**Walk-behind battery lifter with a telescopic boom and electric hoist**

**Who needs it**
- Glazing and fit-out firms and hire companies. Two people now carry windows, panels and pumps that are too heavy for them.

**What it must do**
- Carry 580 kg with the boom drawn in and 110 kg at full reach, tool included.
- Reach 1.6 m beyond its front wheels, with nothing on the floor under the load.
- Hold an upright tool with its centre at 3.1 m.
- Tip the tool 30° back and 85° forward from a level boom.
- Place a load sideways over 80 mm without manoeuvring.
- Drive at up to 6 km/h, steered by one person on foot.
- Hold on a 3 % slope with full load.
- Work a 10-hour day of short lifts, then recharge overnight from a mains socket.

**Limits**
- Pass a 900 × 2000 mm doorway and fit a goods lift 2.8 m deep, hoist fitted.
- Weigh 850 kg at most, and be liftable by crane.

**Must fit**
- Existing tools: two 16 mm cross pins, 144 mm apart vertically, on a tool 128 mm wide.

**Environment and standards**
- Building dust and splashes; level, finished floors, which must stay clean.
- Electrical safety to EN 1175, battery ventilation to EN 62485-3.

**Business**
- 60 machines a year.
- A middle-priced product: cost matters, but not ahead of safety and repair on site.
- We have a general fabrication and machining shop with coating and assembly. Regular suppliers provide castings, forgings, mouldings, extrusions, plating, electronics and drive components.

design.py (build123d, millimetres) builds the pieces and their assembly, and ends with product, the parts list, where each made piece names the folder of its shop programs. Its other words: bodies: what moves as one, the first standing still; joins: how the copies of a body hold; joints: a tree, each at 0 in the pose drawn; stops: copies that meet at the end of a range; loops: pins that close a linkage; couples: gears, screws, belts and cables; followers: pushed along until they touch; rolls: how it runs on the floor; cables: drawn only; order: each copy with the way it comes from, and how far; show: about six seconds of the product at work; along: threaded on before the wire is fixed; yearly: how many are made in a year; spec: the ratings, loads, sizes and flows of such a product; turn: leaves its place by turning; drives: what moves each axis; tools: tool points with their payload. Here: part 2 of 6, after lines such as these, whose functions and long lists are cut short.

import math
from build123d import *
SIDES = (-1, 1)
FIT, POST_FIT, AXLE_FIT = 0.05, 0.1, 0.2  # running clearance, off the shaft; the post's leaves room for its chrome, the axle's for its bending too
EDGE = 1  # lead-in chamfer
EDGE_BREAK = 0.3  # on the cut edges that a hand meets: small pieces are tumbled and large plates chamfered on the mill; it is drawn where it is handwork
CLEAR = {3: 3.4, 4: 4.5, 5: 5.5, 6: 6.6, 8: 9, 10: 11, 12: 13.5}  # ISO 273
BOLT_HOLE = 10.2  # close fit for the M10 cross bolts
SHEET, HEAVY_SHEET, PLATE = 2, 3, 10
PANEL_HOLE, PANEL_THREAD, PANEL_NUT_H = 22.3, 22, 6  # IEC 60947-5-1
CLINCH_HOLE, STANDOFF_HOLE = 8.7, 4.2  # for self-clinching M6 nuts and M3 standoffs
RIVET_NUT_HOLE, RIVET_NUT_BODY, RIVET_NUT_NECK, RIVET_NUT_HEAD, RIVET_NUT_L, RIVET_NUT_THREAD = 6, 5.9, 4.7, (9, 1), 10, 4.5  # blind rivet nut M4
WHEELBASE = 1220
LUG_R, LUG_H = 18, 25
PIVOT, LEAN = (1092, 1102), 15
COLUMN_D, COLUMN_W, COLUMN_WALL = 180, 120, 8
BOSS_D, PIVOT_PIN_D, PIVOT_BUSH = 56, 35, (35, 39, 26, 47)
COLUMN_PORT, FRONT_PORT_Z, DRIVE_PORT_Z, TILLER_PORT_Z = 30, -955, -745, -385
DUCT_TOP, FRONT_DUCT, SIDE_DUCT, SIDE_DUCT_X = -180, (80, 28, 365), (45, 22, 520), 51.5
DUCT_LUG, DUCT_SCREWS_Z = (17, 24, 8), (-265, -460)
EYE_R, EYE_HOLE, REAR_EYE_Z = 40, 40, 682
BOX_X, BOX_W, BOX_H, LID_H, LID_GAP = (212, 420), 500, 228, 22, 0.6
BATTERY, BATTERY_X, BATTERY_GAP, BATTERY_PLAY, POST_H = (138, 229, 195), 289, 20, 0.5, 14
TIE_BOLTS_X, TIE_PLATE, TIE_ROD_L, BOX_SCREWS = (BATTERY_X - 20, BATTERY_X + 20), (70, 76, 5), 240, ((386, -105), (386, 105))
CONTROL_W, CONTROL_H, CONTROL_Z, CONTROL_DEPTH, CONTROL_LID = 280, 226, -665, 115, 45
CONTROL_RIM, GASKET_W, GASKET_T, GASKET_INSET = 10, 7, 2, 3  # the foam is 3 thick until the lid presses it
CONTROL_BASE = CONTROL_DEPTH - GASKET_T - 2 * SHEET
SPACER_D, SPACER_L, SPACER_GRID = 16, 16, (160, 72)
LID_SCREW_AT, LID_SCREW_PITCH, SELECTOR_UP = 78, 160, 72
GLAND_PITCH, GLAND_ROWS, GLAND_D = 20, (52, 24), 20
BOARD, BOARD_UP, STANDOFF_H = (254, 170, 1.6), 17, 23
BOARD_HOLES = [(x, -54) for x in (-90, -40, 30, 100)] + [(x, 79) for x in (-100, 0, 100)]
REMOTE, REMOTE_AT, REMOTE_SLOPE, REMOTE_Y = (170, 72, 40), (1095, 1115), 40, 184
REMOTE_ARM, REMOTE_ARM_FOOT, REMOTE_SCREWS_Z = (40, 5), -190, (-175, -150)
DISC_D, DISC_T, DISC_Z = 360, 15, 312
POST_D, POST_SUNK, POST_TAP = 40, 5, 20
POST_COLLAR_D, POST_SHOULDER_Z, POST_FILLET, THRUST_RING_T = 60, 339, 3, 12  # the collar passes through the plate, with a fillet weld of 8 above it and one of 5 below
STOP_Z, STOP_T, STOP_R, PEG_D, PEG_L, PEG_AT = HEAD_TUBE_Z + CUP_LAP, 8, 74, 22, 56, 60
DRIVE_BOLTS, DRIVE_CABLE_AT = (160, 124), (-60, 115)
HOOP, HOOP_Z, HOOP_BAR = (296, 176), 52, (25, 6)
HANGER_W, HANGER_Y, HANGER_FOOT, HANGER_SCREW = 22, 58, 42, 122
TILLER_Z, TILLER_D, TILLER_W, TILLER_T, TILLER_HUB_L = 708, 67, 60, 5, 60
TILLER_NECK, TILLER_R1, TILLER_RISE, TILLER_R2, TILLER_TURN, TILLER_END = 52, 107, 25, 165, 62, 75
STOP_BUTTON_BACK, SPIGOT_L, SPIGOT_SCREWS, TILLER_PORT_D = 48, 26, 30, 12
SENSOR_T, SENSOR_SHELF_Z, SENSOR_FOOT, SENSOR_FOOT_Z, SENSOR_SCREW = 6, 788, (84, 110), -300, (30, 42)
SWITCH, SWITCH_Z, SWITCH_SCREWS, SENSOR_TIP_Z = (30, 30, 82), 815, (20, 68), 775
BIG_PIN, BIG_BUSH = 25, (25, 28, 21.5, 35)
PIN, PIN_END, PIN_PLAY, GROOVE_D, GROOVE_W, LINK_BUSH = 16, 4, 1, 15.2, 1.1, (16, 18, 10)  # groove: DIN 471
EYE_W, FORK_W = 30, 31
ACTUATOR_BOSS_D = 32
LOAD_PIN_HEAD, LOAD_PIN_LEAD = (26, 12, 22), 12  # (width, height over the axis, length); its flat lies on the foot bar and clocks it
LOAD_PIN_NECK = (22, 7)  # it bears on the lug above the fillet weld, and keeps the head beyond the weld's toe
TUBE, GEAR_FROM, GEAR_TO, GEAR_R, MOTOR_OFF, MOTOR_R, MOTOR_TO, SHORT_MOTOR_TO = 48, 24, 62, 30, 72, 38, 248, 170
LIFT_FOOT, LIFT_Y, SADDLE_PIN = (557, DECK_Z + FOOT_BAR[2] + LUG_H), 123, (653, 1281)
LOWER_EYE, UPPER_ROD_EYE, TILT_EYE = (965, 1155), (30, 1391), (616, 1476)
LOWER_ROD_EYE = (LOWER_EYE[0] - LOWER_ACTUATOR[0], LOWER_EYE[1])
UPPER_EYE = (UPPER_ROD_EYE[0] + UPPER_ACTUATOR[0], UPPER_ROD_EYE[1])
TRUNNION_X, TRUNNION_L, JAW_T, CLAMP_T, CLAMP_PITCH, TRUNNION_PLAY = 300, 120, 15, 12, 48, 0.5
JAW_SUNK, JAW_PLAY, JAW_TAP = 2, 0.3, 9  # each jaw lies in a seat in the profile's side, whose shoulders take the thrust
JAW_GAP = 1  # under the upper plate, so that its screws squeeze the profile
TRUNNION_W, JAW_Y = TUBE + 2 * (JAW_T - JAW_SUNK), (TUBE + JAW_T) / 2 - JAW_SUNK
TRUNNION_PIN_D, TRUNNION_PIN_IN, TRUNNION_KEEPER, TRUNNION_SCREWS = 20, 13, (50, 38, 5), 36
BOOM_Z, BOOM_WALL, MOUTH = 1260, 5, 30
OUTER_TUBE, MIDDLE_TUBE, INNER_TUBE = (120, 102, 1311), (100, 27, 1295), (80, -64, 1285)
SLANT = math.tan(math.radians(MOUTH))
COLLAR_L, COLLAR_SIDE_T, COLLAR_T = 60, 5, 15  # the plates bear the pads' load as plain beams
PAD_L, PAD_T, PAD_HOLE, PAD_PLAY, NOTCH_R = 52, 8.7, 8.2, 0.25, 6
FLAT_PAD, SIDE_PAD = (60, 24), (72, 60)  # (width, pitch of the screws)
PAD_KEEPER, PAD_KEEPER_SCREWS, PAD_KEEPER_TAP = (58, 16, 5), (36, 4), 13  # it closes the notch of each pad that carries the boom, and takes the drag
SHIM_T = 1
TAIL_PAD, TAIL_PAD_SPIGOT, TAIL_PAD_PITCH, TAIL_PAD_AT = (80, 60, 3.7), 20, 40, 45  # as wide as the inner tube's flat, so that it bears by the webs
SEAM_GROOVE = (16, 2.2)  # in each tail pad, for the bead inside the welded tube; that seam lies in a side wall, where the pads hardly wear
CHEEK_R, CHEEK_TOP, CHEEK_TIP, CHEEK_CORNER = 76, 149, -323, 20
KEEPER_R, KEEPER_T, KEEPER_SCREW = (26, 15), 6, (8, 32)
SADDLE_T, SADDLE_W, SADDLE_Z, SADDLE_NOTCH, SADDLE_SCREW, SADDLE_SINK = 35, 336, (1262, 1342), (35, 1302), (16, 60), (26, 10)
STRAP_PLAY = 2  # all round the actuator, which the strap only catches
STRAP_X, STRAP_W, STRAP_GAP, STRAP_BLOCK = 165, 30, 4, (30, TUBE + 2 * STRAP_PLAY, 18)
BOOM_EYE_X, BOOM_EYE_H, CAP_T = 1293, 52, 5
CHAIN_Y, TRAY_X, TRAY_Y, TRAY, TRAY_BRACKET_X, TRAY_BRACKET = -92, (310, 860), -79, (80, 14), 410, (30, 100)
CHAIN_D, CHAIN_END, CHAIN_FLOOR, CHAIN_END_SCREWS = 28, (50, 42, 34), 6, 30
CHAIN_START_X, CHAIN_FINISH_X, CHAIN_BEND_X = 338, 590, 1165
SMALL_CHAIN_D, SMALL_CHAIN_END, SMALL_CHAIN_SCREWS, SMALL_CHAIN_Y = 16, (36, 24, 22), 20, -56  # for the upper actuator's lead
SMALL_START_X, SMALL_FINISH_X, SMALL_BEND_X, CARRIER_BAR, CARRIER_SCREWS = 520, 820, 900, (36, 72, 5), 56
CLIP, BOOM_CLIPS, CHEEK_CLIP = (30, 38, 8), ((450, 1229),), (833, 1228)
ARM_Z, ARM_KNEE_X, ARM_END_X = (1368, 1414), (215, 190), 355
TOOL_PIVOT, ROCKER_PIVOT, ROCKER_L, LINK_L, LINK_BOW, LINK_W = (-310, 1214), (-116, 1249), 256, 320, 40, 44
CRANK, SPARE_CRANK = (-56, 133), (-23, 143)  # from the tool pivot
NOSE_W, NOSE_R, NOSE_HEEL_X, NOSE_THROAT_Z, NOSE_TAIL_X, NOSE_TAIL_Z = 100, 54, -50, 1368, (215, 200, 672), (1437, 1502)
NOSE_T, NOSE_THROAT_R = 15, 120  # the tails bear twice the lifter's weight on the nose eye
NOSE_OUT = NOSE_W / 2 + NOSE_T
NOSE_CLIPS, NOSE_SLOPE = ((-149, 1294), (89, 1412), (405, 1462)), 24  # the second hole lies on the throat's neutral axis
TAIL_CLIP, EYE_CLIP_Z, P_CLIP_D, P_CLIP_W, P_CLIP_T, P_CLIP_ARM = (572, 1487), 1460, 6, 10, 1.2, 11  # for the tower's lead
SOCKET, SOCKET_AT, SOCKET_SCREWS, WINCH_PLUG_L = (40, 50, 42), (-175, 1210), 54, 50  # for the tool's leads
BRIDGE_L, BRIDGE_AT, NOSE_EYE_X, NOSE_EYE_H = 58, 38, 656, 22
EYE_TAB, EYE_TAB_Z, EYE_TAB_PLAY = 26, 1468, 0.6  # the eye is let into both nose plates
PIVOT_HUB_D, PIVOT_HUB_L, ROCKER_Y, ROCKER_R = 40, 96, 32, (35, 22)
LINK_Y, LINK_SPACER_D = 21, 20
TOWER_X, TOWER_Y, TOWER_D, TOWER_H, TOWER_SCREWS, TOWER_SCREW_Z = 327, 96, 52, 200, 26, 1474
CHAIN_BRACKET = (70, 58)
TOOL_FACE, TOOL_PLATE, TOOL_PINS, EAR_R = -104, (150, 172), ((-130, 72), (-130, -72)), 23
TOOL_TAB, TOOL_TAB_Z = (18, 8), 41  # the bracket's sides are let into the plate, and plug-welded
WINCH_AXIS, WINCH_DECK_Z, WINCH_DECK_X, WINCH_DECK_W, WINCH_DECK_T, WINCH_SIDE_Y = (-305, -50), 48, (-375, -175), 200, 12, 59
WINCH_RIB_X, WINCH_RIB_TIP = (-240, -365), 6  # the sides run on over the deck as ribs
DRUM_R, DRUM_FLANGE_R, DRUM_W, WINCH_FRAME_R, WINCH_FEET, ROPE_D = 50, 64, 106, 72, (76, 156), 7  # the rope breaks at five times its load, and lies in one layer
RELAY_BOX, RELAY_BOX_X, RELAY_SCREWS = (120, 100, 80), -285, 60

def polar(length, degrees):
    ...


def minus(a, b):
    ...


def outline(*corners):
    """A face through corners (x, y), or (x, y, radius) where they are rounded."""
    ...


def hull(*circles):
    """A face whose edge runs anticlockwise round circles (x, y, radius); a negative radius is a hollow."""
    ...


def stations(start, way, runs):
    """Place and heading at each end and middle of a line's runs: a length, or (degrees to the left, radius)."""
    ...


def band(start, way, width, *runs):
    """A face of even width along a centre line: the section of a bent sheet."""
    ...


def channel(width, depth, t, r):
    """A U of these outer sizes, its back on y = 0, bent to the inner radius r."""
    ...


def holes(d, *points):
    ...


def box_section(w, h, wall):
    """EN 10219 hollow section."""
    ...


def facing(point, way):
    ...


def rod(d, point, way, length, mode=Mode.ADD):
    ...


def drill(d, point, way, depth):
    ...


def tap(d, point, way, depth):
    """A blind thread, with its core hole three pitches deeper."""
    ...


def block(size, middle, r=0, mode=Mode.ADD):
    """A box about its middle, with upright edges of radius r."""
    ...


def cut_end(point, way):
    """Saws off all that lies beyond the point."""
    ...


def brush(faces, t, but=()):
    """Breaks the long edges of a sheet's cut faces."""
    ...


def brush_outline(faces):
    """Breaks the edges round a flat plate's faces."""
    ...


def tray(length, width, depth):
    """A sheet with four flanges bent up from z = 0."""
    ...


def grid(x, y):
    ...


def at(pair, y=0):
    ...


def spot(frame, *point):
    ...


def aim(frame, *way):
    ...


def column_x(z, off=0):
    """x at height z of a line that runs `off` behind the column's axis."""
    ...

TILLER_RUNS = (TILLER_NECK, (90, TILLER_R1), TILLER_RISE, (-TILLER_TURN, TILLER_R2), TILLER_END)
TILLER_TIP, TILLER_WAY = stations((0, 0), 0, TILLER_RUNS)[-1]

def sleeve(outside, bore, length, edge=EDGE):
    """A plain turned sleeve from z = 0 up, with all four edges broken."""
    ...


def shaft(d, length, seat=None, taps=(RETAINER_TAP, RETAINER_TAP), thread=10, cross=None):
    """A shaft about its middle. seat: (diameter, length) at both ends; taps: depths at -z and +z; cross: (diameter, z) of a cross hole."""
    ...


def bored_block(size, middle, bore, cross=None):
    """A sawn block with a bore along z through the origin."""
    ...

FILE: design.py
def make_battery_frame():
    pitch, rim = BATTERY[1] + BATTERY_GAP, 4
    with BuildPart() as piece:
        with BuildSketch():
            RectangleRounded(BATTERY[0] + 2 * rim, pitch + BATTERY[1] + 2 * rim, 8)
            with GridLocations(0, pitch, 1, 2):
                RectangleRounded(BATTERY[0] + BATTERY_PLAY, BATTERY[1] + BATTERY_PLAY, 8, mode=Mode.SUBTRACT)
            holes(CLEAR[8], *[(x - BATTERY_X, 0) for x in TIE_BOLTS_X])
        extrude(amount=HEAVY_SHEET)
    return piece.part


def make_battery_clamp():
    with BuildPart() as piece:
        with BuildSketch():
            RectangleRounded(TIE_PLATE[0], TIE_PLATE[1], 8)
            holes(CLEAR[8], *[(x - BATTERY_X, 0) for x in TIE_BOLTS_X])
        extrude(amount=TIE_PLATE[2])
    return piece.part


LEADS = ("PIN_R", "REMOTE", "WINCH", "LIFT_R", "TOWER", "SUPPLY", "TILT", "SHIFT", "UPPER", "LIFT_L", "LOWER", "OVERLOAD", "PIN_L")
GLANDS = {lead: ((k - (len(LEADS) - 1) / 2) * GLAND_PITCH, -CONTROL_H / 2, GLAND_ROWS[k % 2]) for k, lead in enumerate(LEADS)}
BOARD_POSTS = [(x, y + BOARD_UP) for x, y in BOARD_HOLES]
BOX_SPACERS = grid(SPACER_GRID[1], SPACER_GRID[0])
CONTROL_LID_W = CONTROL_W + 2 * (SHEET + RIVET_NUT_HEAD[1])  # the lid's sides bear on the nuts' heads


def make_control_box():
    """Back and sides; top, bottom and rim are welded on tight, and the seams are dressed flush."""
    with BuildPart() as piece:
        with BuildSketch(Plane.XZ):
            add(channel(CONTROL_W, CONTROL_BASE, SHEET, SHEET))
        extrude(amount=CONTROL_H / 2 - SHEET, both=True)
        for d, places in ((CLEAR[6], BOX_SPACERS), (STANDOFF_HOLE, BOARD_POSTS)):
            for x, y in places:
                drill(d, (x, y, 0), (0, 0, 1), SHEET)
        for side in SIDES:
            drill(RIVET_NUT_HOLE, (-CONTROL_W / 2, side * LID_SCREW_PITCH / 2, LID_SCREW_AT), (1, 0, 0), CONTROL_W)
    return piece.part


def control_end(glands):
    x = CONTROL_W / 2
    with BuildPart() as piece:
        with BuildSketch(Plane.XZ):
            add(outline((-x, 0, 2 * SHEET), (x, 0, 2 * SHEET), (x, CONTROL_BASE), (-x, CONTROL_BASE)))
            for lane, _, z in glands:
                holes(GLAND_D + 0.3, (lane, z))
        extrude(amount=SHEET / 2, both=True)
    return piece.part


def make_control_top():
    return control_end([])


def make_control_bottom():
    return control_end(GLANDS.values())


def control_frame(inset, width, t):
    with BuildPart() as piece:
        with BuildSketch():
            RectangleRounded(CONTROL_W - 2 * inset, CONTROL_H - 2 * inset, SHEET)
            RectangleRounded(CONTROL_W - 2 * (inset + width), CONTROL_H - 2 * (inset + width), SHEET, mode=Mode.SUBTRACT)
        extrude(amount=t)
    return piece.part


def make_control_rim():
    return control_frame(0, CONTROL_RIM, SHEET)


def make_lid_gasket():
    return control_frame(GASKET_INSET, GASKET_W, 1.5 * GASKET_T)


def make_control_lid():
    with BuildPart() as piece:
        tray(CONTROL_LID_W, CONTROL_H + 2 * (SHEET + LID_GAP), CONTROL_LID)
        drill(PANEL_HOLE, (0, SELECTOR_UP, 0), (0, 0, 1), SHEET)
        for side in SIDES:
            drill(CLEAR[4], (-CONTROL_LID_W / 2, side * LID_SCREW_PITCH / 2, CONTROL_DEPTH - LID_SCREW_AT), (1, 0, 0), CONTROL_LID_W)
    return piece.part


LANES = {lead: x for lead, (x, _, _) in GLANDS.items()}
BRIDGES, BUS_PLUG = ("LIFT_R", "TILT", "SHIFT", "UPPER", "LIFT_L", "LOWER"), (LANES["SUPPLY"], -10)
PLUG_HOLES = (  # diameter, from the board's edge, from the lane, lanes: the pegs of Mini-Fit and Micro-Fit headers, the pins of the XT60, the fuse holder's peg
    (3, 6.6, (-6.3, 6.3), BRIDGES), (3, 4.7, (0,), ("PIN_R", "REMOTE", "OVERLOAD", "PIN_L")), (3, 4.7, (-2.35, 2.35), ("WINCH",)), (3, 4.7, (-3.85, 3.85), ("TOWER",)),
    (2.7, 16.4, (-3.6, 3.6), ("SUPPLY",)), (2.4, 31.4, (-6.25,), ("SUPPLY",)))


def make_control_board():
    with BuildPart() as piece:
        with BuildSketch():
            Rectangle(BOARD[0], BOARD[1])
            holes(3.2, *BOARD_HOLES)
            for d, back, offsets, lanes in PLUG_HOLES:
                holes(d, *[(LANES[lane] + x, back - BOARD[1] / 2) for lane in lanes for x in offsets])
        extrude(amount=BOARD[2])
    return piece.part


def duct(width, depth, length, side, brushed):
    """Open toward y = 0, from z = 0 down, screwed through the leg on that side."""
    with BuildPart() as piece:
        with BuildSketch():
            with Locations((0, -depth)):
                add(channel(width, depth, SHEET, SHEET))
        extrude(amount=-length)
        if brushed:
            brush(piece.faces().filter_by(Axis.Z), SHEET)
        for z in DUCT_SCREWS_Z:
            drill(CLEAR[5], (side * width / 2, -DUCT_LUG[0] / 2, z - DUCT_TOP), (-side, 0, 0), SHEET)
    return piece.part


def make_front_duct(brushed=True):
    return duct(*FRONT_DUCT, 1, brushed)


def make_side_duct(brushed=True):
    return duct(*SIDE_DUCT, -1, brushed)


CRADLE_SIZE = (REMOTE[0] + 4 * SHEET + 2, REMOTE[1] + 4 * SHEET + 2, 26)


def make_remote_arm():
    w, t = REMOTE_ARM
    r, out = 2.5 * t, REMOTE_Y - CRADLE_SIZE[1] / 2 - COLUMN_W / 2 - t
    with BuildPart() as piece:
        with BuildSketch(Plane.YZ):
            add(band((t / 2, REMOTE_ARM_FOOT), 90, t, 70, (-90, r), out - 2 * r, (90, r), 125))
        extrude(amount=w / 2, both=True)
        for z in REMOTE_SCREWS_Z:
            drill(CLEAR[6], (0, 0, z), (0, 1, 0), t)
    return piece.part


def make_remote_cradle():
    with BuildPart() as piece:
        tray(*CRADLE_SIZE)
        block((4 * SHEET, 18, 20), (CRADLE_SIZE[0] / 2, 0, CRADLE_SIZE[2] - 4), mode=Mode.SUBTRACT)  # for the cable
    return piece.part


# ---------------------------------------------------------------- steering

POST_BOTTOM, POST_TOP = DISC_Z + POST_SUNK, TILLER_Z + TILLER_D / 2
HANGER_SCREWS = grid(2 * HANGER_SCREW, 2 * HANGER_Y)


def make_post():
    r, collar = (POST_D - POST_FIT) / 2, POST_COLLAR_D / 2
    with BuildPart() as piece:
        with BuildSketch(Plane.XZ):
            with Locations((0, -POST_SHOULDER_Z)):
                add(outline((0, POST_BOTTOM), (collar - EDGE, POST_BOTTOM), (collar, POST_BOTTOM + EDGE), (collar, POST_SHOULDER_Z - EDGE / 2), (collar - EDGE / 2, POST_SHOULDER_Z),
                            (r, POST_SHOULDER_Z, POST_FILLET), (r, POST_TOP - EDGE), (r - EDGE, POST_TOP), (0, POST_TOP)))
        revolve(axis=Axis.Z)
        tap(12, (0, 0, POST_TOP - POST_SHOULDER_Z), (0, 0, -1), POST_TAP)
        drill(BOLT_HOLE, (-POST_D, 0, TILLER_Z + TILLER_BOLT[1] - POST_SHOULDER_Z), (1, 0, 0), 2 * POST_D)
    return piece.part


def make_thrust_ring():  # it bridges the post's fillet under the bearing, and the cup's wiper runs on it
    with BuildPart() as piece:
        with BuildSketch():
            Circle(POST_COLLAR_D / 2)
            holes(POST_D + 0.2, (0, 0))
        extrude(amount=THRUST_RING_T)
        chamfer(piece.edges().filter_by(GeomType.CIRCLE).group_by(SortBy.RADIUS)[0].sort_by(Axis.Z)[0], POST_FILLET)
        chamfer(piece.edges().filter_by(GeomType.CIRCLE).group_by(SortBy.RADIUS)[-1], EDGE / 2)
    return piece.part


def make_drive_plate():
    with BuildPart() as piece:
        with BuildSketch():
            Circle(DISC_D / 2)
            holes(POST_COLLAR_D + 0.2, (0, 0))
            holes(CLEAR[10], *grid(*DRIVE_BOLTS))
            holes(CLEAR[6], *HANGER_SCREWS)
            holes(COLUMN_PORT, DRIVE_CABLE_AT)
        extrude(amount=DISC_T)
    return piece.part


def make_steering_peg():
    with BuildPart() as piece:
        rod(PEG_D, (0, 0, 0), (0, 0, 1), PEG_L)
    return piece.part


def make_guard_bow():
    h, t = HOOP_BAR
    with BuildPart() as piece:
        with BuildSketch():
            with Locations((0, -HOOP[1] / 2)):
                add(channel(HOOP[0], HOOP[1] / 2, t, 2 * t + 1))
        extrude(amount=h)
    return piece.part


def make_guard_hanger():
    t = HOOP_BAR[1]
    r = 2.5 * t
    with BuildPart() as piece:
        with BuildSketch(Plane.XZ):
            add(band((HOOP[0] / 2 + t / 2, HOOP_Z - DISC_Z), 90, t, DISC_Z - HOOP_Z - r - t / 2, (90, r), HANGER_FOOT - r))
        extrude(amount=HANGER_W / 2, both=True)
        drill(6, (HANGER_SCREW, 0, 0), (0, 0, -1), t)
    return piece.part


TILLER_INSIDE = TILLER_W - 2 * TILLER_T
TILLER_BOLT, TILLER_PORT = (0, -10), (TILLER_NECK + TILLER_R1 - TILLER_D / 2, 0, TILLER_R1 + TILLER_RISE / 2)
SPIGOT_HOLES = [(-SPIGOT_L / 2, side * SPIGOT_SCREWS / 2) for side in SIDES]


def make_tiller_hub():
    return bored_block((TILLER_INSIDE, TILLER_HUB_L, TILLER_D), (0, 0, -TILLER_BOLT[1]), POST_D, cross=BOLT_HOLE)


def make_tiller_side(brushed=True):
    with BuildPart() as piece:
        with BuildSketch(Plane.XZ):
            add(band((-TILLER_HUB_L / 2, 0), 0, TILLER_D, TILLER_NECK + TILLER_HUB_L / 2, *TILLER_RUNS[1:]))
            holes(BOLT_HOLE, TILLER_BOLT)
            holes(CLEAR[6], *[TILLER_TIP + Vector(p).rotate(Axis.Z, TILLER_WAY) for p in SPIGOT_HOLES])
        extrude(amount=TILLER_T / 2, both=True)
        if brushed:
            brush_outline(piece.faces().filter_by(Plane.XZ))
    return piece.part


def tiller_strip(side):
    """Closes the arm above (1) or below (-1)."""
    off = side * (TILLER_D - HEAVY_SHEET) / 2
    tip = at(tuple(TILLER_TIP)) * Rot(0, -TILLER_WAY, 0)
    with BuildPart() as piece:
        with BuildSketch(Plane.XZ):
            add(band((TILLER_HUB_L / 2, off), 0, HEAVY_SHEET, TILLER_NECK - TILLER_HUB_L / 2, (90, TILLER_R1 - off), TILLER_RISE, (-TILLER_TURN, TILLER_R2 + off), TILLER_END))
        extrude(amount=TILLER_INSIDE / 2, both=True)
        if side > 0:
            drill(PANEL_HOLE, spot(tip, -STOP_BUTTON_BACK, 0, TILLER_D / 2), aim(tip, 0, 0, -1), HEAVY_SHEET)
            drill(TILLER_PORT_D, TILLER_PORT, (1, 0, 0), HEAVY_SHEET)  # for the cable
    return piece.part


def make_tiller_top():
    return tiller_strip(1)


def make_tiller_bottom():
    return tiller_strip(-1)


SENSOR_BACK = COLUMN_D / 2 + SENSOR_T
SHELF_FRONT, UPRIGHT_X = column_x(SENSOR_SHELF_Z, SENSOR_BACK) - WHEELBASE, -SWITCH[0] / 2 - SENSOR_T
UPRIGHT_H = SWITCH_Z + SWITCH[2] - SENSOR_SHELF_Z
SWITCH_HOLES = [(side * SWITCH_SCREWS[0] / 2, SWITCH_Z + SWITCH_SCREWS[1]) for side in SIDES]


def make_sensor_foot():
    with BuildPart() as piece:
        with BuildSketch(Plane.YZ):
            RectangleRounded(*SENSOR_FOOT, 6)
            holes(CLEAR[8], *[(side * SENSOR_SCREW[0], SENSOR_SCREW[1]) for side in SIDES])
        extrude(amount=SENSOR_T)
    return piece.part


def make_sensor_shelf():
    with BuildPart() as piece:
        with BuildSketch():
            add(hull((SHELF_FRONT, -22, 0), (10, 0, 22), (SHELF_FRONT, 22, 0)))
            holes(14, (0, 0))
        extrude(amount=-SENSOR_T)
    return piece.part


def make_sensor_upright():
    with BuildPart() as piece:
        with BuildSketch(Plane.YZ):
            add(outline((-18, 0), (18, 0), (18, UPRIGHT_H, 4), (-18, UPRIGHT_H, 4)))
            holes(4, *[(y, z - SENSOR_SHELF_Z) for y, z in SWITCH_HOLES])
        extrude(amount=SENSOR_T)
    return piece.part


def make_sensor_gusset():
    heel, toe, top = 40, 46, UPRIGHT_H - 24
    back = (SHELF_FRONT + heel * math.tan(math.radians(LEAN)), heel)
    with BuildPart() as piece:
        with BuildSketch(Plane.XZ):
            with BuildLine():
                Polyline(back, (SHELF_FRONT, 0), (SHELF_FRONT + toe, 0))
                RadiusArc((SHELF_FRONT + toe, 0), (UPRIGHT_X, toe), 90)
                Polyline((UPRIGHT_X, toe), (UPRIGHT_X, top), (UPRIGHT_X - 10, top))
                RadiusArc((UPRIGHT_X - 10, top), back, 110)
            make_face()
        extrude(amount=SENSOR_T / 2, both=True)
    return piece.part


# ---------------------------------------------------------------- boom

def pad_seats(tube):
    """The mouth pads' places on the collar, at the mouth, with z pointing outward: flat pads, side pads."""
    half = tube[0] / 2
    flat = [Pos(side * half * SLANT, 0, side * half) * Rot(90 - 90 * side, 0, 0) for side in SIDES]
    return flat, [Pos(0, side * half, 0) * Rot(-90 * side, 0, 0) for side in SIDES]


def pad_face(width, lean, front, rear, r_front, r_rear):
    """A pad or its notch, from x = front to rear; its ends lean by this much x to the y."""
    y = width / 2
    return outline((front - lean * y, -y, *r_front), (rear - lean * y, -y, r_rear), (rear + lean * y, y, r_rear), (front + lean * y, y, *r_front))


FLAT_PAD_HOLES = [(PAD_L / 2 + side * FLAT_PAD[1] / 2, 0) for side in SIDES]
SIDE_PAD_HOLES = [tuple(Vector(COLLAR_L / 2, 0) + polar(side * SIDE_PAD[1] / 2, 90 - MOUTH))[:2] for side in SIDES]
PAD_KEEPER_HOLES = [(side * PAD_KEEPER_SCREWS[0] / 2, PAD_KEEPER_SCREWS[1]) for side in SIDES]
TAIL_PAD_HOLES = [(side * TAIL_PAD_PITCH / 2, 0) for side in SIDES]


def notches(tube):
    """Each notch's seat and its outline there, which begins ahead of the mouth."""
    flat, sides = pad_seats(tube)
    kinds = [(seat, FLAT_PAD[0], 0) for seat in flat] + [(seat, SIDE_PAD[0], -side * SLANT) for side, seat in zip(SIDES, sides)]
    return [(seat, pad_face(width + 2 * PAD_PLAY, lean, -4 * NOTCH_R, PAD_L + PAD_PLAY, (), NOTCH_R)) for seat, width, lean in kinds]


def tail_seats(tube):
    return [Pos(tube[2] - tube[1] - TAIL_PAD_AT, 0, 0) * Rot(90 * k, 0, 0) * Pos(0, 0, tube[0] / 2) for k in range(4)]


def boom_tube(tube, mouth_pads, tail_pads, clips=()):
    size, mouth, tail = tube
    with BuildPart() as piece:
        with BuildSketch(Plane.YZ.offset(tail - mouth)):
            box_section(size, size, BOOM_WALL)
        extrude(amount=mouth - tail - size)
        cut_end((0, 0, 0), (-1, 0, SLANT))
        if not tail_pads:  # this tail lies open, and is deburred by hand at the saw
            fillet(piece.faces().sort_by(Axis.X)[-1].edges(), EDGE_BREAK)
        for seat, notch in notches(tube) if mouth_pads else []:
            extrude(seat * notch, amount=-BOOM_WALL, mode=Mode.SUBTRACT)
        for seat in tail_seats(tube) if tail_pads else []:
            for place in TAIL_PAD_HOLES:
                drill(TAIL_PAD_SPIGOT, spot(seat, *place), aim(seat, 0, 0, -1), BOOM_WALL)
        for x, z in clips:
            drill(5, (x - mouth, -size / 2, z - BOOM_Z), (0, 1, 0), BOOM_WALL)
    return piece.part


def make_outer_tube():
    return boom_tube(OUTER_TUBE, True, False, BOOM_CLIPS)


def make_middle_tube():
    return boom_tube(MIDDLE_TUBE, True, True)


def make_inner_tube():
    return boom_tube(INNER_TUBE, False, True)


def collar_side(tube):
    z = tube[0] / 2
    with BuildPart() as piece:
        with BuildSketch(Plane.XZ):
            add(outline((-z * SLANT, -z), (COLLAR_L - z * SLANT, -z), (COLLAR_L + z * SLANT, z), (z * SLANT, z)))
            holes(8, *SIDE_PAD_HOLES)
        extrude(amount=COLLAR_SIDE_T / 2, both=True)
    return piece.part


def collar_plate(tube):
    with BuildPart() as piece:
        with BuildSketch():
            Rectangle(COLLAR_L, tube[0] + 2 * COLLAR_SIDE_T, align=(Align.MIN, Align.CENTER))
            holes(8, *FLAT_PAD_HOLES)
        extrude(amount=COLLAR_T)
        for y, z in PAD_KEEPER_HOLES:
            tap(5, (0, y, z), (1, 0, 0), PAD_KEEPER_TAP)
    return piece.part


def make_pad_keeper():
    width, height, t = PAD_KEEPER
    with BuildPart() as piece:
        with BuildSketch(Plane.YZ):
            with Locations((0, height / 2 - BOOM_WALL)):
                RectangleRounded(width, height, 2)
            holes(CLEAR[5], *PAD_KEEPER_HOLES)
        extrude(amount=-t)
    return piece.part


def make_outer_collar_side():
    return collar_side(OUTER_TUBE)


def make_middle_collar_side():
    return collar_side(MIDDLE_TUBE)


def make_outer_collar_plate():
    return collar_plate(OUTER_TUBE)


def make_middle_collar_plate():
    return collar_plate(MIDDLE_TUBE)


def mouth_pad(width, lean, screws, t):
    with BuildPart() as piece:
        with BuildSketch():
            add(pad_face(width, lean, 0, PAD_L, (NOTCH_R / 2,), NOTCH_R))
            holes(PAD_HOLE, *screws)
        extrude(amount=t / 2, both=True)
    return piece.part


def make_flat_pad():
    return mouth_pad(FLAT_PAD[0], 0, FLAT_PAD_HOLES, PAD_T)


def make_side_pad():
    return mouth_pad(SIDE_PAD[0], SLANT, SIDE_PAD_HOLES, PAD_T)


def make_flat_shim():
    return mouth_pad(FLAT_PAD[0], 0, FLAT_PAD_HOLES, SHIM_T)


def make_side_shim():
    return mouth_pad(SIDE_PAD[0], SLANT, SIDE_PAD_HOLES, SHIM_T)


TAIL_SPIGOT_D, TAIL_SPIGOT_L = TAIL_PAD_SPIGOT + 0.1, SHIM_T + BOOM_WALL - 0.7


def make_tail_pad():
    with BuildPart() as piece:
        block(TAIL_PAD, (0, 0, TAIL_PAD[2] / 2), NOTCH_R)
        for x, y in TAIL_PAD_HOLES:
            rod(TAIL_SPIGOT_D, (x, y, 0), (0, 0, -1), TAIL_SPIGOT_L)
        chamfer(piece.edges().group_by(Axis.Z)[0], EDGE / 2)
        block((TAIL_PAD[0], *SEAM_GROOVE), (0, 0, TAIL_PAD[2] - SEAM_GROOVE[1] / 2), mode=Mode.SUBTRACT)
    return piece.part


def make_tail_shim():
    with BuildPart() as piece:
        with BuildSketch():
            RectangleRounded(TAIL_PAD[0], TAIL_PAD[1], NOTCH_R)
            holes(TAIL_PAD_SPIGOT + 0.5, *TAIL_PAD_HOLES)
        extrude(amount=SHIM_T)
    return piece.part


def make_cheek():
    r, top = CHEEK_CORNER, CHEEK_TOP - CHEEK_CORNER
    with BuildPart() as piece:
        with BuildSketch(Plane.XZ):
            add(hull((0, 0, CHEEK_R), (CHEEK_R - r, top, r), (CHEEK_TIP + r, top, r)))
            holes(PIVOT_PIN_D, (0, 0))
            holes(PIN, minus(LOWER_EYE, PIVOT))
            holes(8, KEEPER_SCREW)
            holes(5, minus(CHEEK_CLIP, PIVOT))
        extrude(amount=PLATE / 2, both=True)
    return piece.part


CHEEK_OUT = OUTER_TUBE[0] / 2 + PLATE
PIVOT_PIN_L = 2 * (CHEEK_OUT + KEEPER_T) + 4


def make_pivot_pin():
    return shaft(PIVOT_PIN_D - FIT, PIVOT_PIN_L, taps=(0, 0))


def make_keeper():
    with BuildPart() as piece:
        with BuildSketch(Plane.XZ):
            add(hull((0, 0, KEEPER_R[0]), (*KEEPER_SCREW, KEEPER_R[1])))
            holes(PIVOT_PIN_D + 0.2, (0, 0))
            holes(CLEAR[8], KEEPER_SCREW)
        extrude(amount=KEEPER_T)
    return piece.part


def make_cheek_boss():
    return sleeve(ACTUATOR_BOSS_D, PIN, (OUTER_TUBE[0] - FORK_W) / 2, EDGE / 2)


def make_nose_boss():
    return sleeve(ACTUATOR_BOSS_D, PIN, (NOSE_W - FORK_W) / 2, EDGE / 2)


SADDLE_SEAT = SADDLE_W / 2 - SADDLE_SINK[1] - SADDLE_SCREW[1]


def make_saddle():
    low, top = (z - SADDLE_PIN[1] for z in SADDLE_Z)
    notch, roof, y = SADDLE_NOTCH[1] - SADDLE_PIN[1], BOOM_Z + OUTER_TUBE[0] / 2 - SADDLE_PIN[1], SADDLE_W / 2
    inner, outer = LIFT_Y - SADDLE_NOTCH[0] / 2, LIFT_Y + SADDLE_NOTCH[0] / 2
    half = [(OUTER_TUBE[0] / 2, roof, 2 * BOOM_WALL), (OUTER_TUBE[0] / 2, low), (inner, low, EDGE), (inner, notch, 4), (outer, notch, 4), (outer, low, EDGE), (y, low, EDGE), (y, top - 22), (y - 22, top)]
    with BuildPart() as piece:
        with BuildSketch(Plane.YZ):
            add(outline(*half, *[(-a, b, *r) for a, b, *r in reversed(half)]))
        extrude(amount=SADDLE_T / 2, both=True)
        for side in SIDES:
            drill(SADDLE_SINK[0], (0, side * y, 0), (0, -side, 0), SADDLE_SINK[1])
            drill(SADDLE_SCREW[0], (0, side * y, 0), (0, -side, 0), y - SADDLE_SEAT + 1)
            with Locations(facing((0, side * (SADDLE_SEAT - 1), 0), (0, -side, 0))):
                Cone(SADDLE_SCREW[0] / 2, 0, 0.3 * SADDLE_SCREW[0], align=(Align.CENTER, Align.CENTER, Align.MIN), mode=Mode.SUBTRACT)
            tap(12, (0, side * (SADDLE_SEAT - 1), 0), (0, -side, 0), 20)
        tap(5, (0, CHAIN_Y, top), (0, 0, -1), 12)
    return piece.part


def make_boom_cap():
    with BuildPart() as piece:
        with BuildSketch(Plane.YZ):
            RectangleRounded(OUTER_TUBE[0] - BOOM_WALL, OUTER_TUBE[0] - BOOM_WALL, 8)
            holes(8, (0, 14 - OUTER_TUBE[0] / 2 + BOOM_WALL))  # drain
        extrude(amount=CAP_T)
    return piece.part


def make_boom_eye():
    with BuildPart() as piece:
        with BuildSketch(Plane.YZ):
            add(hull((-EYE_R, 0, 0), (EYE_R, 0, 0), (0, BOOM_EYE_H, EYE_R)))
            holes(EYE_HOLE, (0, BOOM_EYE_H))
        extrude(amount=PLATE / 2, both=True)
    return piece.part


STRAP_H = BOOM_Z - OUTER_TUBE[0] / 2 - LOWER_EYE[1] + TUBE / 2 + STRAP_PLAY + HEAVY_SHEET
STRAP_SCREW = (STRAP_X, BOOM_Z - OUTER_TUBE[0] / 2 - STRAP_BLOCK[2] / 2 - 2)


def make_strap_block():
    with BuildPart() as piece:
        Box(*STRAP_BLOCK)
        for side in SIDES:
            tap(6, (0, side * STRAP_BLOCK[1] / 2, -2), (0, -side, 0), 12)
    return piece.part


def make_actuator_strap():
    with BuildPart() as piece:
        with BuildSketch(Plane.YZ):
            add(channel(STRAP_BLOCK[1] + 2 * HEAVY_SHEET, STRAP_H - STRAP_GAP, HEAVY_SHEET, 2 * HEAVY_SHEET))
        extrude(amount=STRAP_W / 2, both=True)
        drill(CLEAR[6], (0, -TUBE, STRAP_H - STRAP_BLOCK[2] / 2 - 2), (0, 1, 0), 2 * TUBE)
    return piece.part


TRAY_RISE = SADDLE_Z[1] - BOOM_Z - OUTER_TUBE[0] / 2


def make_tray_bracket():
    with BuildPart() as piece:
        block((*TRAY_BRACKET, TRAY_RISE), (0, TRAY_Y - CHAIN_Y + (TRAY_BRACKET[1] - TRAY[0]) / 2, -TRAY_RISE / 2))
        drill(5, (0, 0, 0), (0, 0, -1), TRAY_RISE)
    return piece.part


def make_chain_tray():
    with BuildPart() as piece:
        with BuildSketch(Plane.YZ):
            add(channel(*TRAY, SHEET, SHEET))
        extrude(amount=TRAY_X[1] - TRAY_X[0])
        for x in (CHAIN_START_X - CHAIN_END_SCREWS / 2, CHAIN_START_X + CHAIN_END_SCREWS / 2, TRAY_BRACKET_X, SADDLE_PIN[0]):
            drill(CLEAR[5], (x - TRAY_X[0], CHAIN_Y - TRAY_Y, 0), (0, 0, 1), SHEET)
        for side in SIDES:
            drill(CLEAR[5], (SMALL_START_X + side * SMALL_CHAIN_SCREWS / 2 - TRAY_X[0], SMALL_CHAIN_Y - TRAY_Y, 0), (0, 0, 1), SHEET)
    return piece.part


CARRIER_HOLES = [(0, side * CARRIER_SCREWS / 2) for side in SIDES]

def make_chain_carrier():  # on top of the upper actuator's profile
    near, far = SMALL_CHAIN_Y - SMALL_CHAIN_END[1] / 2, CARRIER_BAR[1] / 2
    with BuildPart() as piece:
        with BuildSketch():
            with Locations((0, (near + far) / 2)):
                RectangleRounded(CARRIER_BAR[0], far - near, 4)
            holes(CLEAR[5], *CARRIER_HOLES, *[(side * SMALL_CHAIN_SCREWS / 2, SMALL_CHAIN_Y) for side in SIDES])
        extrude(amount=CARRIER_BAR[2])
    return piece.part


def make_carrier_bar():  # under the profile, which the carrier's screws squeeze between the two
    with BuildPart() as piece:
        with BuildSketch():
            RectangleRounded(CARRIER_BAR[0], CARRIER_BAR[1], 4)
            holes(5, *CARRIER_HOLES)
        extrude(amount=-CARRIER_BAR[2])
    return piece.part


MIDDLE_COLLAR_Z = MIDDLE_TUBE[0] / 2 + COLLAR_T
TRUNNION_HOLES = [(side * TRUNNION_SCREWS / 2, 0) for side in SIDES]
CLAMP_HOLES = [(k * CLAMP_PITCH, side * JAW_Y) for side in SIDES for k in (-1, 0, 1)]
ARM_OUT = TRUNNION_W / 2 + TRUNNION_PLAY + PLATE


def make_trunnion_jaw():
    with BuildPart() as piece:
        with BuildSketch(Plane.XZ):
            with Locations((0, -JAW_GAP / 2)):
                Rectangle(TRUNNION_L, TUBE - JAW_GAP)
            holes(TRUNNION_PIN_D, (0, 0))
        extrude(amount=JAW_T / 2, both=True)
        for side in SIDES:
            for k in (-1, 0, 1):
                tap(5, (k * CLAMP_PITCH, 0, side * TUBE / 2), (0, 0, -side), JAW_TAP)
    return piece.part


def make_trunnion_plate():
    with BuildPart() as piece:
        with BuildSketch():
            RectangleRounded(TRUNNION_L, TRUNNION_W, 3)
            holes(CLEAR[5], *CLAMP_HOLES)
        extrude(amount=CLAMP_T)
    return piece.part


def make_actuator_arm():
    origin, front, z = (TRUNNION_X, UPPER_EYE[1]), MIDDLE_TUBE[1] + MIDDLE_TUBE[0] / 2 * SLANT + 3, BOOM_Z + MIDDLE_COLLAR_Z
    heel = front + COLLAR_L - 6
    corners = [(front, z), (heel, z), (heel, z + 16, 6), (ARM_KNEE_X[0], ARM_Z[0], 30), (ARM_END_X, ARM_Z[0], 5), (ARM_END_X, ARM_Z[1], 5), (ARM_KNEE_X[1], ARM_Z[1], 30), (front, z + 46, 8)]
    with BuildPart() as piece:
        with BuildSketch(Plane.XZ):
            add(outline(*[(*minus(c, origin), *c[2:]) for c in corners]))
            holes(TRUNNION_PIN_D, (0, 0))
            holes(5, *TRUNNION_HOLES)
        extrude(amount=PLATE / 2, both=True)
    return piece.part


TRUNNION_PIN_L = TRUNNION_PIN_IN + TRUNNION_PLAY + PLATE + TRUNNION_KEEPER[2] + 3


def make_trunnion_pin():
    return shaft(TRUNNION_PIN_D - FIT, TRUNNION_PIN_L, taps=(0, 0))


def make_trunnion_keeper():
    with BuildPart() as piece:
        with BuildSketch():
            RectangleRounded(TRUNNION_KEEPER[0], TRUNNION_KEEPER[1], 2)
            holes(TRUNNION_PIN_D + 0.2, (0, 0))
            holes(CLEAR[5], *TRUNNION_HOLES)
        extrude(amount=TRUNNION_KEEPER[2])
    return piece.part


def make_rod_lug():
    top, r = BOOM_Z - MIDDLE_COLLAR_Z - LOWER_ROD_EYE[1], LUG_R
    with BuildPart() as piece:
        with BuildSketch(Plane.XZ):
            add(hull((0, 0, r), (r + 8, top - 20, -8), (r + 16, top - 8, 0), (r + 16, top, 0), (-r, top, 0)))  # the toe passes over the actuator's cap
            holes(PIN, (0, 0))
        extrude(amount=PLATE / 2, both=True)
    return piece.part


TOWER_HOLES = [(TOWER_X + side * TOWER_SCREWS / 2, TOWER_SCREW_Z) for side in SIDES]
SOCKET_HOLES = [(SOCKET_AT[0] + side * SOCKET_SCREWS / 2, SOCKET_AT[1]) for side in SIDES]


def make_nose_plate():
    heel = (NOSE_HEEL_X, TOOL_PIVOT[1] - NOSE_R)
    throat = (heel[0] + (NOSE_THROAT_Z - heel[1]) * SLANT, NOSE_THROAT_Z)
    circles = [(*TOOL_PIVOT, NOSE_R), (*heel, 0), (*throat, 0), (NOSE_TAIL_X[0], NOSE_TAIL_Z[0], 0), (NOSE_TAIL_X[2] - 5, NOSE_TAIL_Z[0] + 5, 5),
               (NOSE_TAIL_X[2] - 12, NOSE_TAIL_Z[1] - 12, 12), (NOSE_TAIL_X[1] + 5, NOSE_TAIL_Z[1] - 25, 25)]
    with BuildPart() as piece:
        with BuildSketch(Plane.XZ) as side:
            add(hull(*[(*minus(c, TOOL_PIVOT), c[2]) for c in circles]))
            fillet([side.vertices().sort_by_distance(minus(corner, TOOL_PIVOT))[0] for corner in circles[2:4]], NOSE_THROAT_R)
            for d, places in ((BIG_PIN, (TOOL_PIVOT, ROCKER_PIVOT)), (PIN, (UPPER_ROD_EYE, TILT_EYE)), (5, (*NOSE_CLIPS, *TOWER_HOLES, *SOCKET_HOLES, TAIL_CLIP))):
                holes(d, *[minus(p, TOOL_PIVOT) for p in places])
            with Locations(minus((NOSE_EYE_X, EYE_TAB_Z), TOOL_PIVOT)):
                Rectangle(PLATE + EYE_TAB_PLAY, EYE_TAB + EYE_TAB_PLAY, mode=Mode.SUBTRACT)
        extrude(amount=NOSE_T / 2, both=True)
    return piece.part


def make_nose_bridge():
    with BuildPart() as piece:
        with BuildSketch():
            Rectangle(BRIDGE_L, NOSE_W)
        extrude(amount=PLATE / 2, both=True)
    return piece.part


def make_nose_eye():
    low, y = NOSE_TAIL_Z[0] + 5 - NOSE_TAIL_Z[1], NOSE_W / 2
    with BuildPart() as piece:
        with BuildSketch(Plane.YZ):
            add(hull((-y, low, 0), (y, low, 0), (y, -5, 0), (0, NOSE_EYE_H, EYE_R - 4), (-y, -5, 0)))
            with Locations((0, EYE_TAB_Z - NOSE_TAIL_Z[1])):
                Rectangle(2 * NOSE_OUT, EYE_TAB)
            holes(EYE_HOLE - 4, (0, NOSE_EYE_H))
            holes(5, (0, EYE_CLIP_Z - NOSE_TAIL_Z[1]))
        extrude(amount=PLATE / 2, both=True)
    return piece.part


def make_chain_bracket():
    with BuildPart() as piece:
        with BuildSketch():
            edge = -CHAIN_Y - NOSE_OUT
            add(outline((-CHAIN_BRACKET[0] / 2, edge), (-CHAIN_BRACKET[0] / 2, edge - CHAIN_BRACKET[1], 6), (CHAIN_BRACKET[0] / 2, edge - CHAIN_BRACKET[1], 6), (CHAIN_BRACKET[0] / 2, edge)))
            holes(CLEAR[5], *[(side * CHAIN_END_SCREWS / 2, 0) for side in SIDES])
        extrude(amount=HEAVY_SHEET)
    return piece.part


def make_tower_bracket():
    t, out, drop = HEAVY_SHEET, TOWER_Y - NOSE_OUT, NOSE_TAIL_Z[1] - TOWER_SCREW_Z
    with BuildPart() as piece:
        with BuildSketch(Plane.YZ):
            add(band((t / 2, -drop - 12), 90, t, drop + 12 - 2 * t, (-90, 1.5 * t), out + TOWER_D / 2 - 2 * t))
        extrude(amount=TOWER_D / 2, both=True)
        drill(PANEL_HOLE, (0, out, 0), (0, 0, -1), t)
        for side in SIDES:
            drill(CLEAR[5], (side * TOWER_SCREWS / 2, 0, -drop), (0, 1, 0), t)
    return piece.part


# ---------------------------------------------------------------- tilt linkage, tool plate and winch bracket

def make_pivot_hub():
    return sleeve(PIVOT_HUB_D, BIG_BUSH[1], PIVOT_HUB_L)


def make_nose_pin():
    return shaft(BIG_PIN - FIT, 2 * NOSE_OUT + PIN_PLAY)


def clip_pin(grip):
    """A pin about its middle, with a circlip groove just outside the grip at each end."""
    with BuildPart() as piece:
        Cylinder((PIN - FIT) / 2, grip + PIN_PLAY + 2 * (GROOVE_W + PIN_END))
        chamfer(piece.edges().filter_by(GeomType.CIRCLE), EDGE)
        with BuildSketch(Plane.XZ):
            with GridLocations(0, grip + PIN_PLAY + GROOVE_W, 1, 2), Locations((GROOVE_D / 2, 0)):
                Rectangle(PIN, GROOVE_W, align=(Align.MIN, Align.CENTER))
        revolve(axis=Axis.Z, mode=Mode.SUBTRACT)
    return piece.part


LUG_GRIP, LINK_GRIP = FORK_W + 2 * PLATE, 2 * ROCKER_Y + PLATE


def make_lug_pin():
    return clip_pin(LUG_GRIP)


def make_link_pin():
    return clip_pin(LINK_GRIP)


def make_eye_pin():
    return clip_pin(2 * NOSE_OUT)


def make_cheek_pin():
    return clip_pin(2 * CHEEK_OUT)


def make_rocker():
    foot, head = ROCKER_R
    waist = (ROCKER_L - 90, head + 100)
    with BuildPart() as piece:
        with BuildSketch(Plane.XZ):
            add(hull((0, 0, foot), (waist[0], -waist[1], -100), (ROCKER_L, 0, head), (*waist, -100)))
            holes(PIVOT_HUB_D + 0.2, (0, 0))
            holes(PIN, (ROCKER_L, 0))
        extrude(amount=PLATE / 2, both=True)
    return piece.part


def make_curved_link():
    with BuildPart() as piece:
        with BuildSketch(Plane.XZ):
            SlotArc(Edge.make_three_point_arc((0, 0), (LINK_L / 2, LINK_BOW), (LINK_L, 0)), LINK_W)
            holes(LINK_BUSH[1], (0, 0), (LINK_L, 0))
        extrude(amount=PLATE / 2, both=True)
    return piece.part


def make_link_spacer():
    with BuildPart() as piece:
        Cylinder(LINK_SPACER_D / 2, 2 * LINK_Y - PLATE)
    return piece.part


def make_tool_side():
    front = TOOL_FACE + PLATE
    with BuildPart() as piece:
        with BuildSketch(Plane.XZ):
            add(outline((front, -60), (0, -60, 35), (48, -5, 35), (-10, 172, 20), (-84, 150, 20), (-66, 80, 10), (-66, 60, 5), (front, 60)))
            with Locations(*[(front, side * TOOL_TAB_Z) for side in SIDES]):
                Rectangle(TOOL_TAB[1], TOOL_TAB[0], align=(Align.MAX, Align.CENTER))
            holes(PIVOT_HUB_D + 0.2, (0, 0))
            holes(PIN, CRANK, SPARE_CRANK)
        extrude(amount=PLATE / 2, both=True)
    return piece.part


def make_tool_plate():
    with BuildPart() as piece:
        with BuildSketch(Plane.YZ):
            RectangleRounded(*TOOL_PLATE, 2)
            with GridLocations(2 * ROCKER_Y, 2 * TOOL_TAB_Z, 2, 2):
                Rectangle(PLATE + 0.4, TOOL_TAB[0] + 0.4, mode=Mode.SUBTRACT)
        extrude(amount=PLATE)
    return piece.part


def make_tool_ear():
    (x, z), top, hollow = minus(TOOL_PINS[0], (TOOL_FACE, 0)), TOOL_PLATE[1] / 2 - 4, 24
    with BuildPart() as piece:
        with BuildSketch(Plane.XZ):
            add(hull((0, -top, 0), (0, top, 0), (x, z, EAR_R), (-14 - hollow, 24, -hollow), (-14 - hollow, -24, -hollow), (x, -z, EAR_R)))
            holes(PIN, (x, z), (x, -z))
        extrude(amount=PLATE / 2, both=True)
    return piece.part


def make_winch_side():
    (x, z), step, front, r = TOOL_PINS[0], WINCH_DECK_X[1], WINCH_AXIS[0] + WINCH_FRAME_R + 6, EAR_R - 2
    top = WINCH_DECK_Z + WINCH_DECK_T + 0.2  # of the slot for the deck
    with BuildPart() as piece:
        with BuildSketch(Plane.XZ):
            add(outline((x + r, -z - r, r), (x + r, z + r, r), (WINCH_RIB_X[0], z + r, 100), (WINCH_RIB_X[1], top + WINCH_RIB_TIP, 3), (WINCH_RIB_X[1], top), (step, top),
                        (step, WINCH_DECK_Z), (front, WINCH_DECK_Z), (front, -30, 20), (step, -z - r, 20)))
            holes(PIN, *TOOL_PINS)
        extrude(amount=PLATE / 2, both=True)
    return piece.part


WINCH_BOLTS = [(WINCH_AXIS[0] + x, y) for x, y in grid(*WINCH_FEET)]
RELAY_BOLTS = [(RELAY_BOX_X + side * RELAY_SCREWS / 2, 0) for side in SIDES]


def make_winch_deck():
    front, rear, y = *WINCH_DECK_X, WINCH_DECK_W / 2
    with BuildPart() as piece:
        with BuildSketch():
            add(outline((front, -y, 15), (rear, -y, 15), (rear, y, 15), (front, y, 15)))
            holes(CLEAR[10], *WINCH_BOLTS)
            holes(CLEAR[8], *RELAY_BOLTS)
        extrude(amount=WINCH_DECK_T)
    return piece.part


# ---------------------------------------------------------------- bought: fasteners and bearings

def socket(size, z, depth):
    with BuildSketch(Plane.XY.offset(z)) as hexagon:
        RegularPolygon(size / 2, 6, major_radius=False)
    extrude(hexagon.sketch, amount=-depth, mode=Mode.SUBTRACT)


def make_cap_screw(d, length):  # ISO 4762
    head, key = {3: (5.5, 2.5), 4: (7, 3), 5: (8.5, 4), 6: (10, 5), 8: (13, 6), 10: (16, 8)}[d]
    with BuildPart() as piece:
        rod(head, (0, 0, 0), (0, 0, 1), d)
        chamfer(piece.edges().sort_by(Axis.Z)[-1], d / 10)
        rod(d, (0, 0, 0), (0, 0, -1), length)
        socket(key, d, 0.55 * d)
    return piece.part


def make_button_screw(d, length):  # ISO 7380
    head, h, key = {4: (7.6, 2.2, 2.5), 5: (9.5, 2.75, 3), 6: (10.5, 3.3, 4), 8: (14, 4.4, 5), 10: (17.5, 5.5, 6)}[d]
    with BuildPart() as piece:
        with BuildSketch(Plane.XZ):
            with BuildLine():
                Polyline((0.2 * head, h), (0, h), (0, -length), (d / 2, -length), (d / 2, 0), (head / 2, 0), (head / 2, 0.15 * h))
                RadiusArc((0.2 * head, h), (head / 2, 0.15 * h), 0.6 * head)
            make_face()
        revolve(axis=Axis.Z)
        socket(key, h, 0.6 * h)
    return piece.part


def make_countersunk_screw(d, length):  # ISO 10642
    with BuildPart() as piece:
        with BuildSketch(Plane.XZ):
            add(outline((0, 0), (0, -length), (d / 2, -length), (d / 2, -0.62 * d), (1.12 * d, 0)))
        revolve(axis=Axis.Z)
        socket(0.6 * d, 0, 0.44 * d)
    return piece.part


def hexagon(flats, z, h):
    with BuildSketch(Plane.XY.offset(z)) as sides:
        RegularPolygon(flats / 2, 6, major_radius=False)
    extrude(sides.sketch, amount=h)


def make_hex_bolt(d, length):  # ISO 4017
    flats, h = {10: (16, 6.4), 12: (18, 7.5)}[d]
    with BuildPart() as piece:
        hexagon(flats, 0, h)
        rod(d, (0, 0, 0), (0, 0, -1), length)
    return piece.part


def make_nut(d, flats, h, insert=0):
    with BuildPart() as piece:
        hexagon(flats, 0, h)
        if insert:
            rod(flats - 1, (0, 0, h), (0, 0, 1), insert)
        drill(d, (0, 0, 0), (0, 0, 1), h + insert)
    return piece.part


SHOULDER_THREAD = 18


def make_shoulder_screw(d, length):  # ISO 7379, M12
    with BuildPart() as piece:
        rod(24, (0, 0, length), (0, 0, 1), 10)
        chamfer(piece.edges().sort_by(Axis.Z)[-1], EDGE)
        rod(d - FIT, (0, 0, 0), (0, 0, 1), length)
        rod(12, (0, 0, 0), (0, 0, -1), SHOULDER_THREAD)
        socket(8, length + 10, 6.6)
    return piece.part


def make_lid_knob():
    with BuildPart() as piece:
        rod(24, (0, 0, 6), (0, 0, 1), 10)
        fillet(piece.edges().filter_by(GeomType.CIRCLE), 2)
        rod(12, (0, 0, 0), (0, 0, 1), 6)
        rod(6, (0, 0, 0), (0, 0, -1), 10)
        with Locations((0, 0, 11)), PolarLocations(14, 6):
            Cylinder(3.5, 12, mode=Mode.SUBTRACT)
    return piece.part


def make_standoff():
    with BuildPart() as piece:
        rod(STANDOFF_HOLE, (0, 0, 0), (0, 0, 1), SHEET + STANDOFF_H)
        drill(3, (0, 0, 0), (0, 0, 1), SHEET + STANDOFF_H)
    return piece.part


def make_clinch_nut():
    body, h, shank = 11, 4, 0.9
    with BuildPart() as piece:
        rod(body, (0, 0, 0), (0, 0, 1), h)
        rod(CLINCH_HOLE, (0, 0, 0), (0, 0, -1), shank)
        drill(6, (0, 0, h), (0, 0, -1), h + shank)
    return piece.part


def make_rivet_nut():  # as sold: once set, its neck is folded to a collar behind the sheet
    head, h = RIVET_NUT_HEAD
    with BuildPart() as piece:
        rod(head, (0, 0, 0), (0, 0, 1), h)
        rod(RIVET_NUT_BODY, (0, 0, 0), (0, 0, -1), RIVET_NUT_L)
        chamfer(piece.faces().sort_by(Axis.Z)[0].edges(), 0.4)
        with Locations((0, 0, -RIVET_NUT_L / 2 - 0.3)), PolarLocations(RIVET_NUT_BODY / 2, 24):  # straight knurl
            Box(0.3, 0.06 * RIVET_NUT_BODY, RIVET_NUT_L - 0.6, mode=Mode.SUBTRACT)
        drill(4, (0, 0, h), (0, 0, -1), h + RIVET_NUT_L)
        drill(RIVET_NUT_NECK, (0, 0, h), (0, 0, -1), h + RIVET_NUT_L - RIVET_NUT_THREAD)
    return piece.part


def make_clinch_stud(d, length):
    with BuildPart() as piece:
        rod(d, (0, 0, 0), (0, 0, 1), length)
        chamfer(piece.edges().sort_by(Axis.Z)[-1], 0.12 * d)
    return piece.part


EARTH_NUT_H, TERMINAL_T, TERMINAL_L, TERMINAL_TUBE = 3.2, 1.6, 14, 4.2


def make_ring_terminal():
    palm, barrel = 8, 7
    with BuildPart() as piece:
        with BuildSketch():
            add(hull((0, 0, palm / 2), (TERMINAL_L - barrel, 0, TERMINAL_TUBE / 2 - 0.1)))
            holes(4.3, (0, 0))
        extrude(amount=TERMINAL_T)
        rod(TERMINAL_TUBE, (TERMINAL_L, 0, TERMINAL_TUBE / 2), (-1, 0, 0), barrel)
        drill(2.6, (TERMINAL_L, 0, TERMINAL_TUBE / 2), (-1, 0, 0), barrel - 1)
    return piece.part


TOOTHED_T = 0.5


def make_toothed_washer():  # DIN 6798 A 4.3, pressed flat
    with BuildPart() as piece:
        with BuildSketch():
            Circle(4)
            holes(4.3, (0, 0))
            with PolarLocations(4, 11):
                Rectangle(2, 0.3, mode=Mode.SUBTRACT)
        extrude(amount=TOOTHED_T)
    return piece.part


def make_circlip():  # DIN 471 16 x 1
    r, lug, gap = GROOVE_D / 2, 3.7, 3.3
    with BuildPart() as piece:
        with BuildSketch():
            with Locations((0, 0.4)):
                Circle(r + 1.8)
            with Locations((0, -r)):
                Rectangle(gap + 2 * 3.4, 2 * lug)
            Circle(r + lug, mode=Mode.INTERSECT)
            holes(GROOVE_D, (0, 0))
            Rectangle(gap, 2 * r, align=(Align.CENTER, Align.MAX), mode=Mode.SUBTRACT)
            holes(1.7, (-3.3, -9), (3.3, -9))
        extrude(amount=1)
    return piece.part


def make_load_pin():  # about the middle of its grip, with the head toward -z and its flat toward -y
    width, over, length = LOAD_PIN_HEAD
    tip, groove, head = LUG_GRIP / 2 + PIN_PLAY / 2 + GROOVE_W + PIN_END, LUG_GRIP / 2 + PIN_PLAY / 2, -LUG_GRIP / 2 - LOAD_PIN_NECK[1]
    with BuildPart() as piece:
        rod(PIN - FIT, (0, 0, tip), (0, 0, -1), tip + LUG_GRIP / 2)
        chamfer(piece.edges().sort_by(Axis.Z)[-1], EDGE)
        drill(PIN, (0, 0, groove), (0, 0, 1), GROOVE_W)
        rod(GROOVE_D, (0, 0, groove), (0, 0, 1), GROOVE_W)
        rod(LOAD_PIN_NECK[0], (0, 0, head), (0, 0, 1), LOAD_PIN_NECK[1])
        block((width, over + LUG_H - 0.3, length), (0, (over - LUG_H + 0.3) / 2, head - length / 2), 4)
        rod(10, (0, 0, head - length), (0, 0, -1), LOAD_PIN_LEAD)
    return piece.part


HITCH_GRIP, HITCH_EYE, HITCH_RING_R, WIRE = TOOL_PLATE[0] + 0.8, 10, 18, 3


def make_hitch_pin():
    with BuildPart() as piece:
        rod(PIN - 2 * FIT, (0, 0, 0), (0, 0, -1), HITCH_GRIP + 12)
        chamfer(piece.edges().sort_by(Axis.Z)[0], 2)
        rod(22, (0, 0, 0), (0, 0, 1), 4)
        rod(12, (0, 0, 4), (0, 0, 1), HITCH_EYE)
        drill(WIRE + 1.2, (-PIN, 0, HITCH_EYE), (1, 0, 0), 2 * PIN)
        drill(WIRE + 0.2, (-PIN, 0, -HITCH_GRIP - WIRE / 2), (1, 0, 0), 2 * PIN)
    return piece.part


def make_pull_ring():
    with BuildPart() as piece:
        Torus(HITCH_RING_R, WIRE / 2 - 0.3, rotation=(90, 0, 0))
    return piece.part


def make_spring_cotter():  # DIN 11024
    r, wrap = (PIN + WIRE) / 2, 20
    wave = polar(r + WIRE, wrap)
    runs = (44, (180, (wave.X - WIRE) / 2), 24 - wave.Y, (-wrap, WIRE), (2 * wrap, r), (-50, WIRE), 6)
    places = [place for place, _ in stations((-20, 0), 0, runs)]
    with BuildPart() as piece:
        with BuildLine() as wire:
            for k, run in enumerate(runs):
                ThreePointArc(*places[2 * k:2 * k + 3]) if isinstance(run, tuple) else Line(places[2 * k], places[2 * k + 2])
        with BuildSketch(Plane(places[0], z_dir=(1, 0, 0))):
            Circle(WIRE / 2)
        sweep(path=wire.line)
    return piece.part


def make_bush(bore, outside, length, flange):
    """Lined bush from z = 0 down; its flange lies on z = 0."""
    wall = (outside - bore) / 2
    with BuildPart() as piece:
        rod(outside, (0, 0, wall), (0, 0, -1), length)
        rod(flange, (0, 0, 0), (0, 0, 1), wall)
        drill(bore, (0, 0, wall), (0, 0, -1), length)
    return piece.part


def make_wrapped_bush(bore, outside, length):
    with BuildPart() as piece:
        rod(outside, (0, 0, 0), (0, 0, 1), length)
        chamfer(piece.edges().filter_by(GeomType.CIRCLE), EDGE, EDGE * math.tan(math.radians(20)), reference=piece.faces().filter_by(GeomType.CYLINDER)[0])
        drill(bore, (0, 0, 0), (0, 0, 1), length)
        chamfer(piece.edges().filter_by(GeomType.CIRCLE).group_by(SortBy.RADIUS)[0], 0.1 * (outside - bore))
        block((0.1 + 0.008 * outside, outside, 3 * length), (0, -outside / 2, 0), mode=Mode.SUBTRACT)  # the joint
    return piece.part


def make_wiper(size, shaft_d):
    (bore, outside, width), lip = size, shaft_d / 2
    with BuildPart() as piece:
        with BuildSketch(Plane.XZ):
            add(outline((outside / 2, 0), (outside / 2, -width), (bore / 2 + 1, -width), (bore / 2 + 1, -2), (lip, -0.5), (lip, 0), (bore / 2 + 1.5, -1), (bore / 2 + 2.5, 0)))
        revolve(axis=Axis.Z)
    return piece.part


GREASE_NIPPLE_D = 6  # thread, major diameter
GREASE_NIPPLE_DEEP = 5.5  # length of the thread
GREASE_NIPPLE_AF = 7  # hexagon, across flats
GREASE_NIPPLE_BODY = 3  # height of the hexagon
GREASE_NIPPLE_ANGLE = 0  # the head's lean from the thread's axis
GREASE_NIPPLE_Z = 3  # height at which the head's axis leaves the thread's
GREASE_NIPPLE_OUT = 0  # along the head's axis to its foot
GREASE_NIPPLE_HEAD = 6.5  # diameter of the head's bead, which the coupler grips
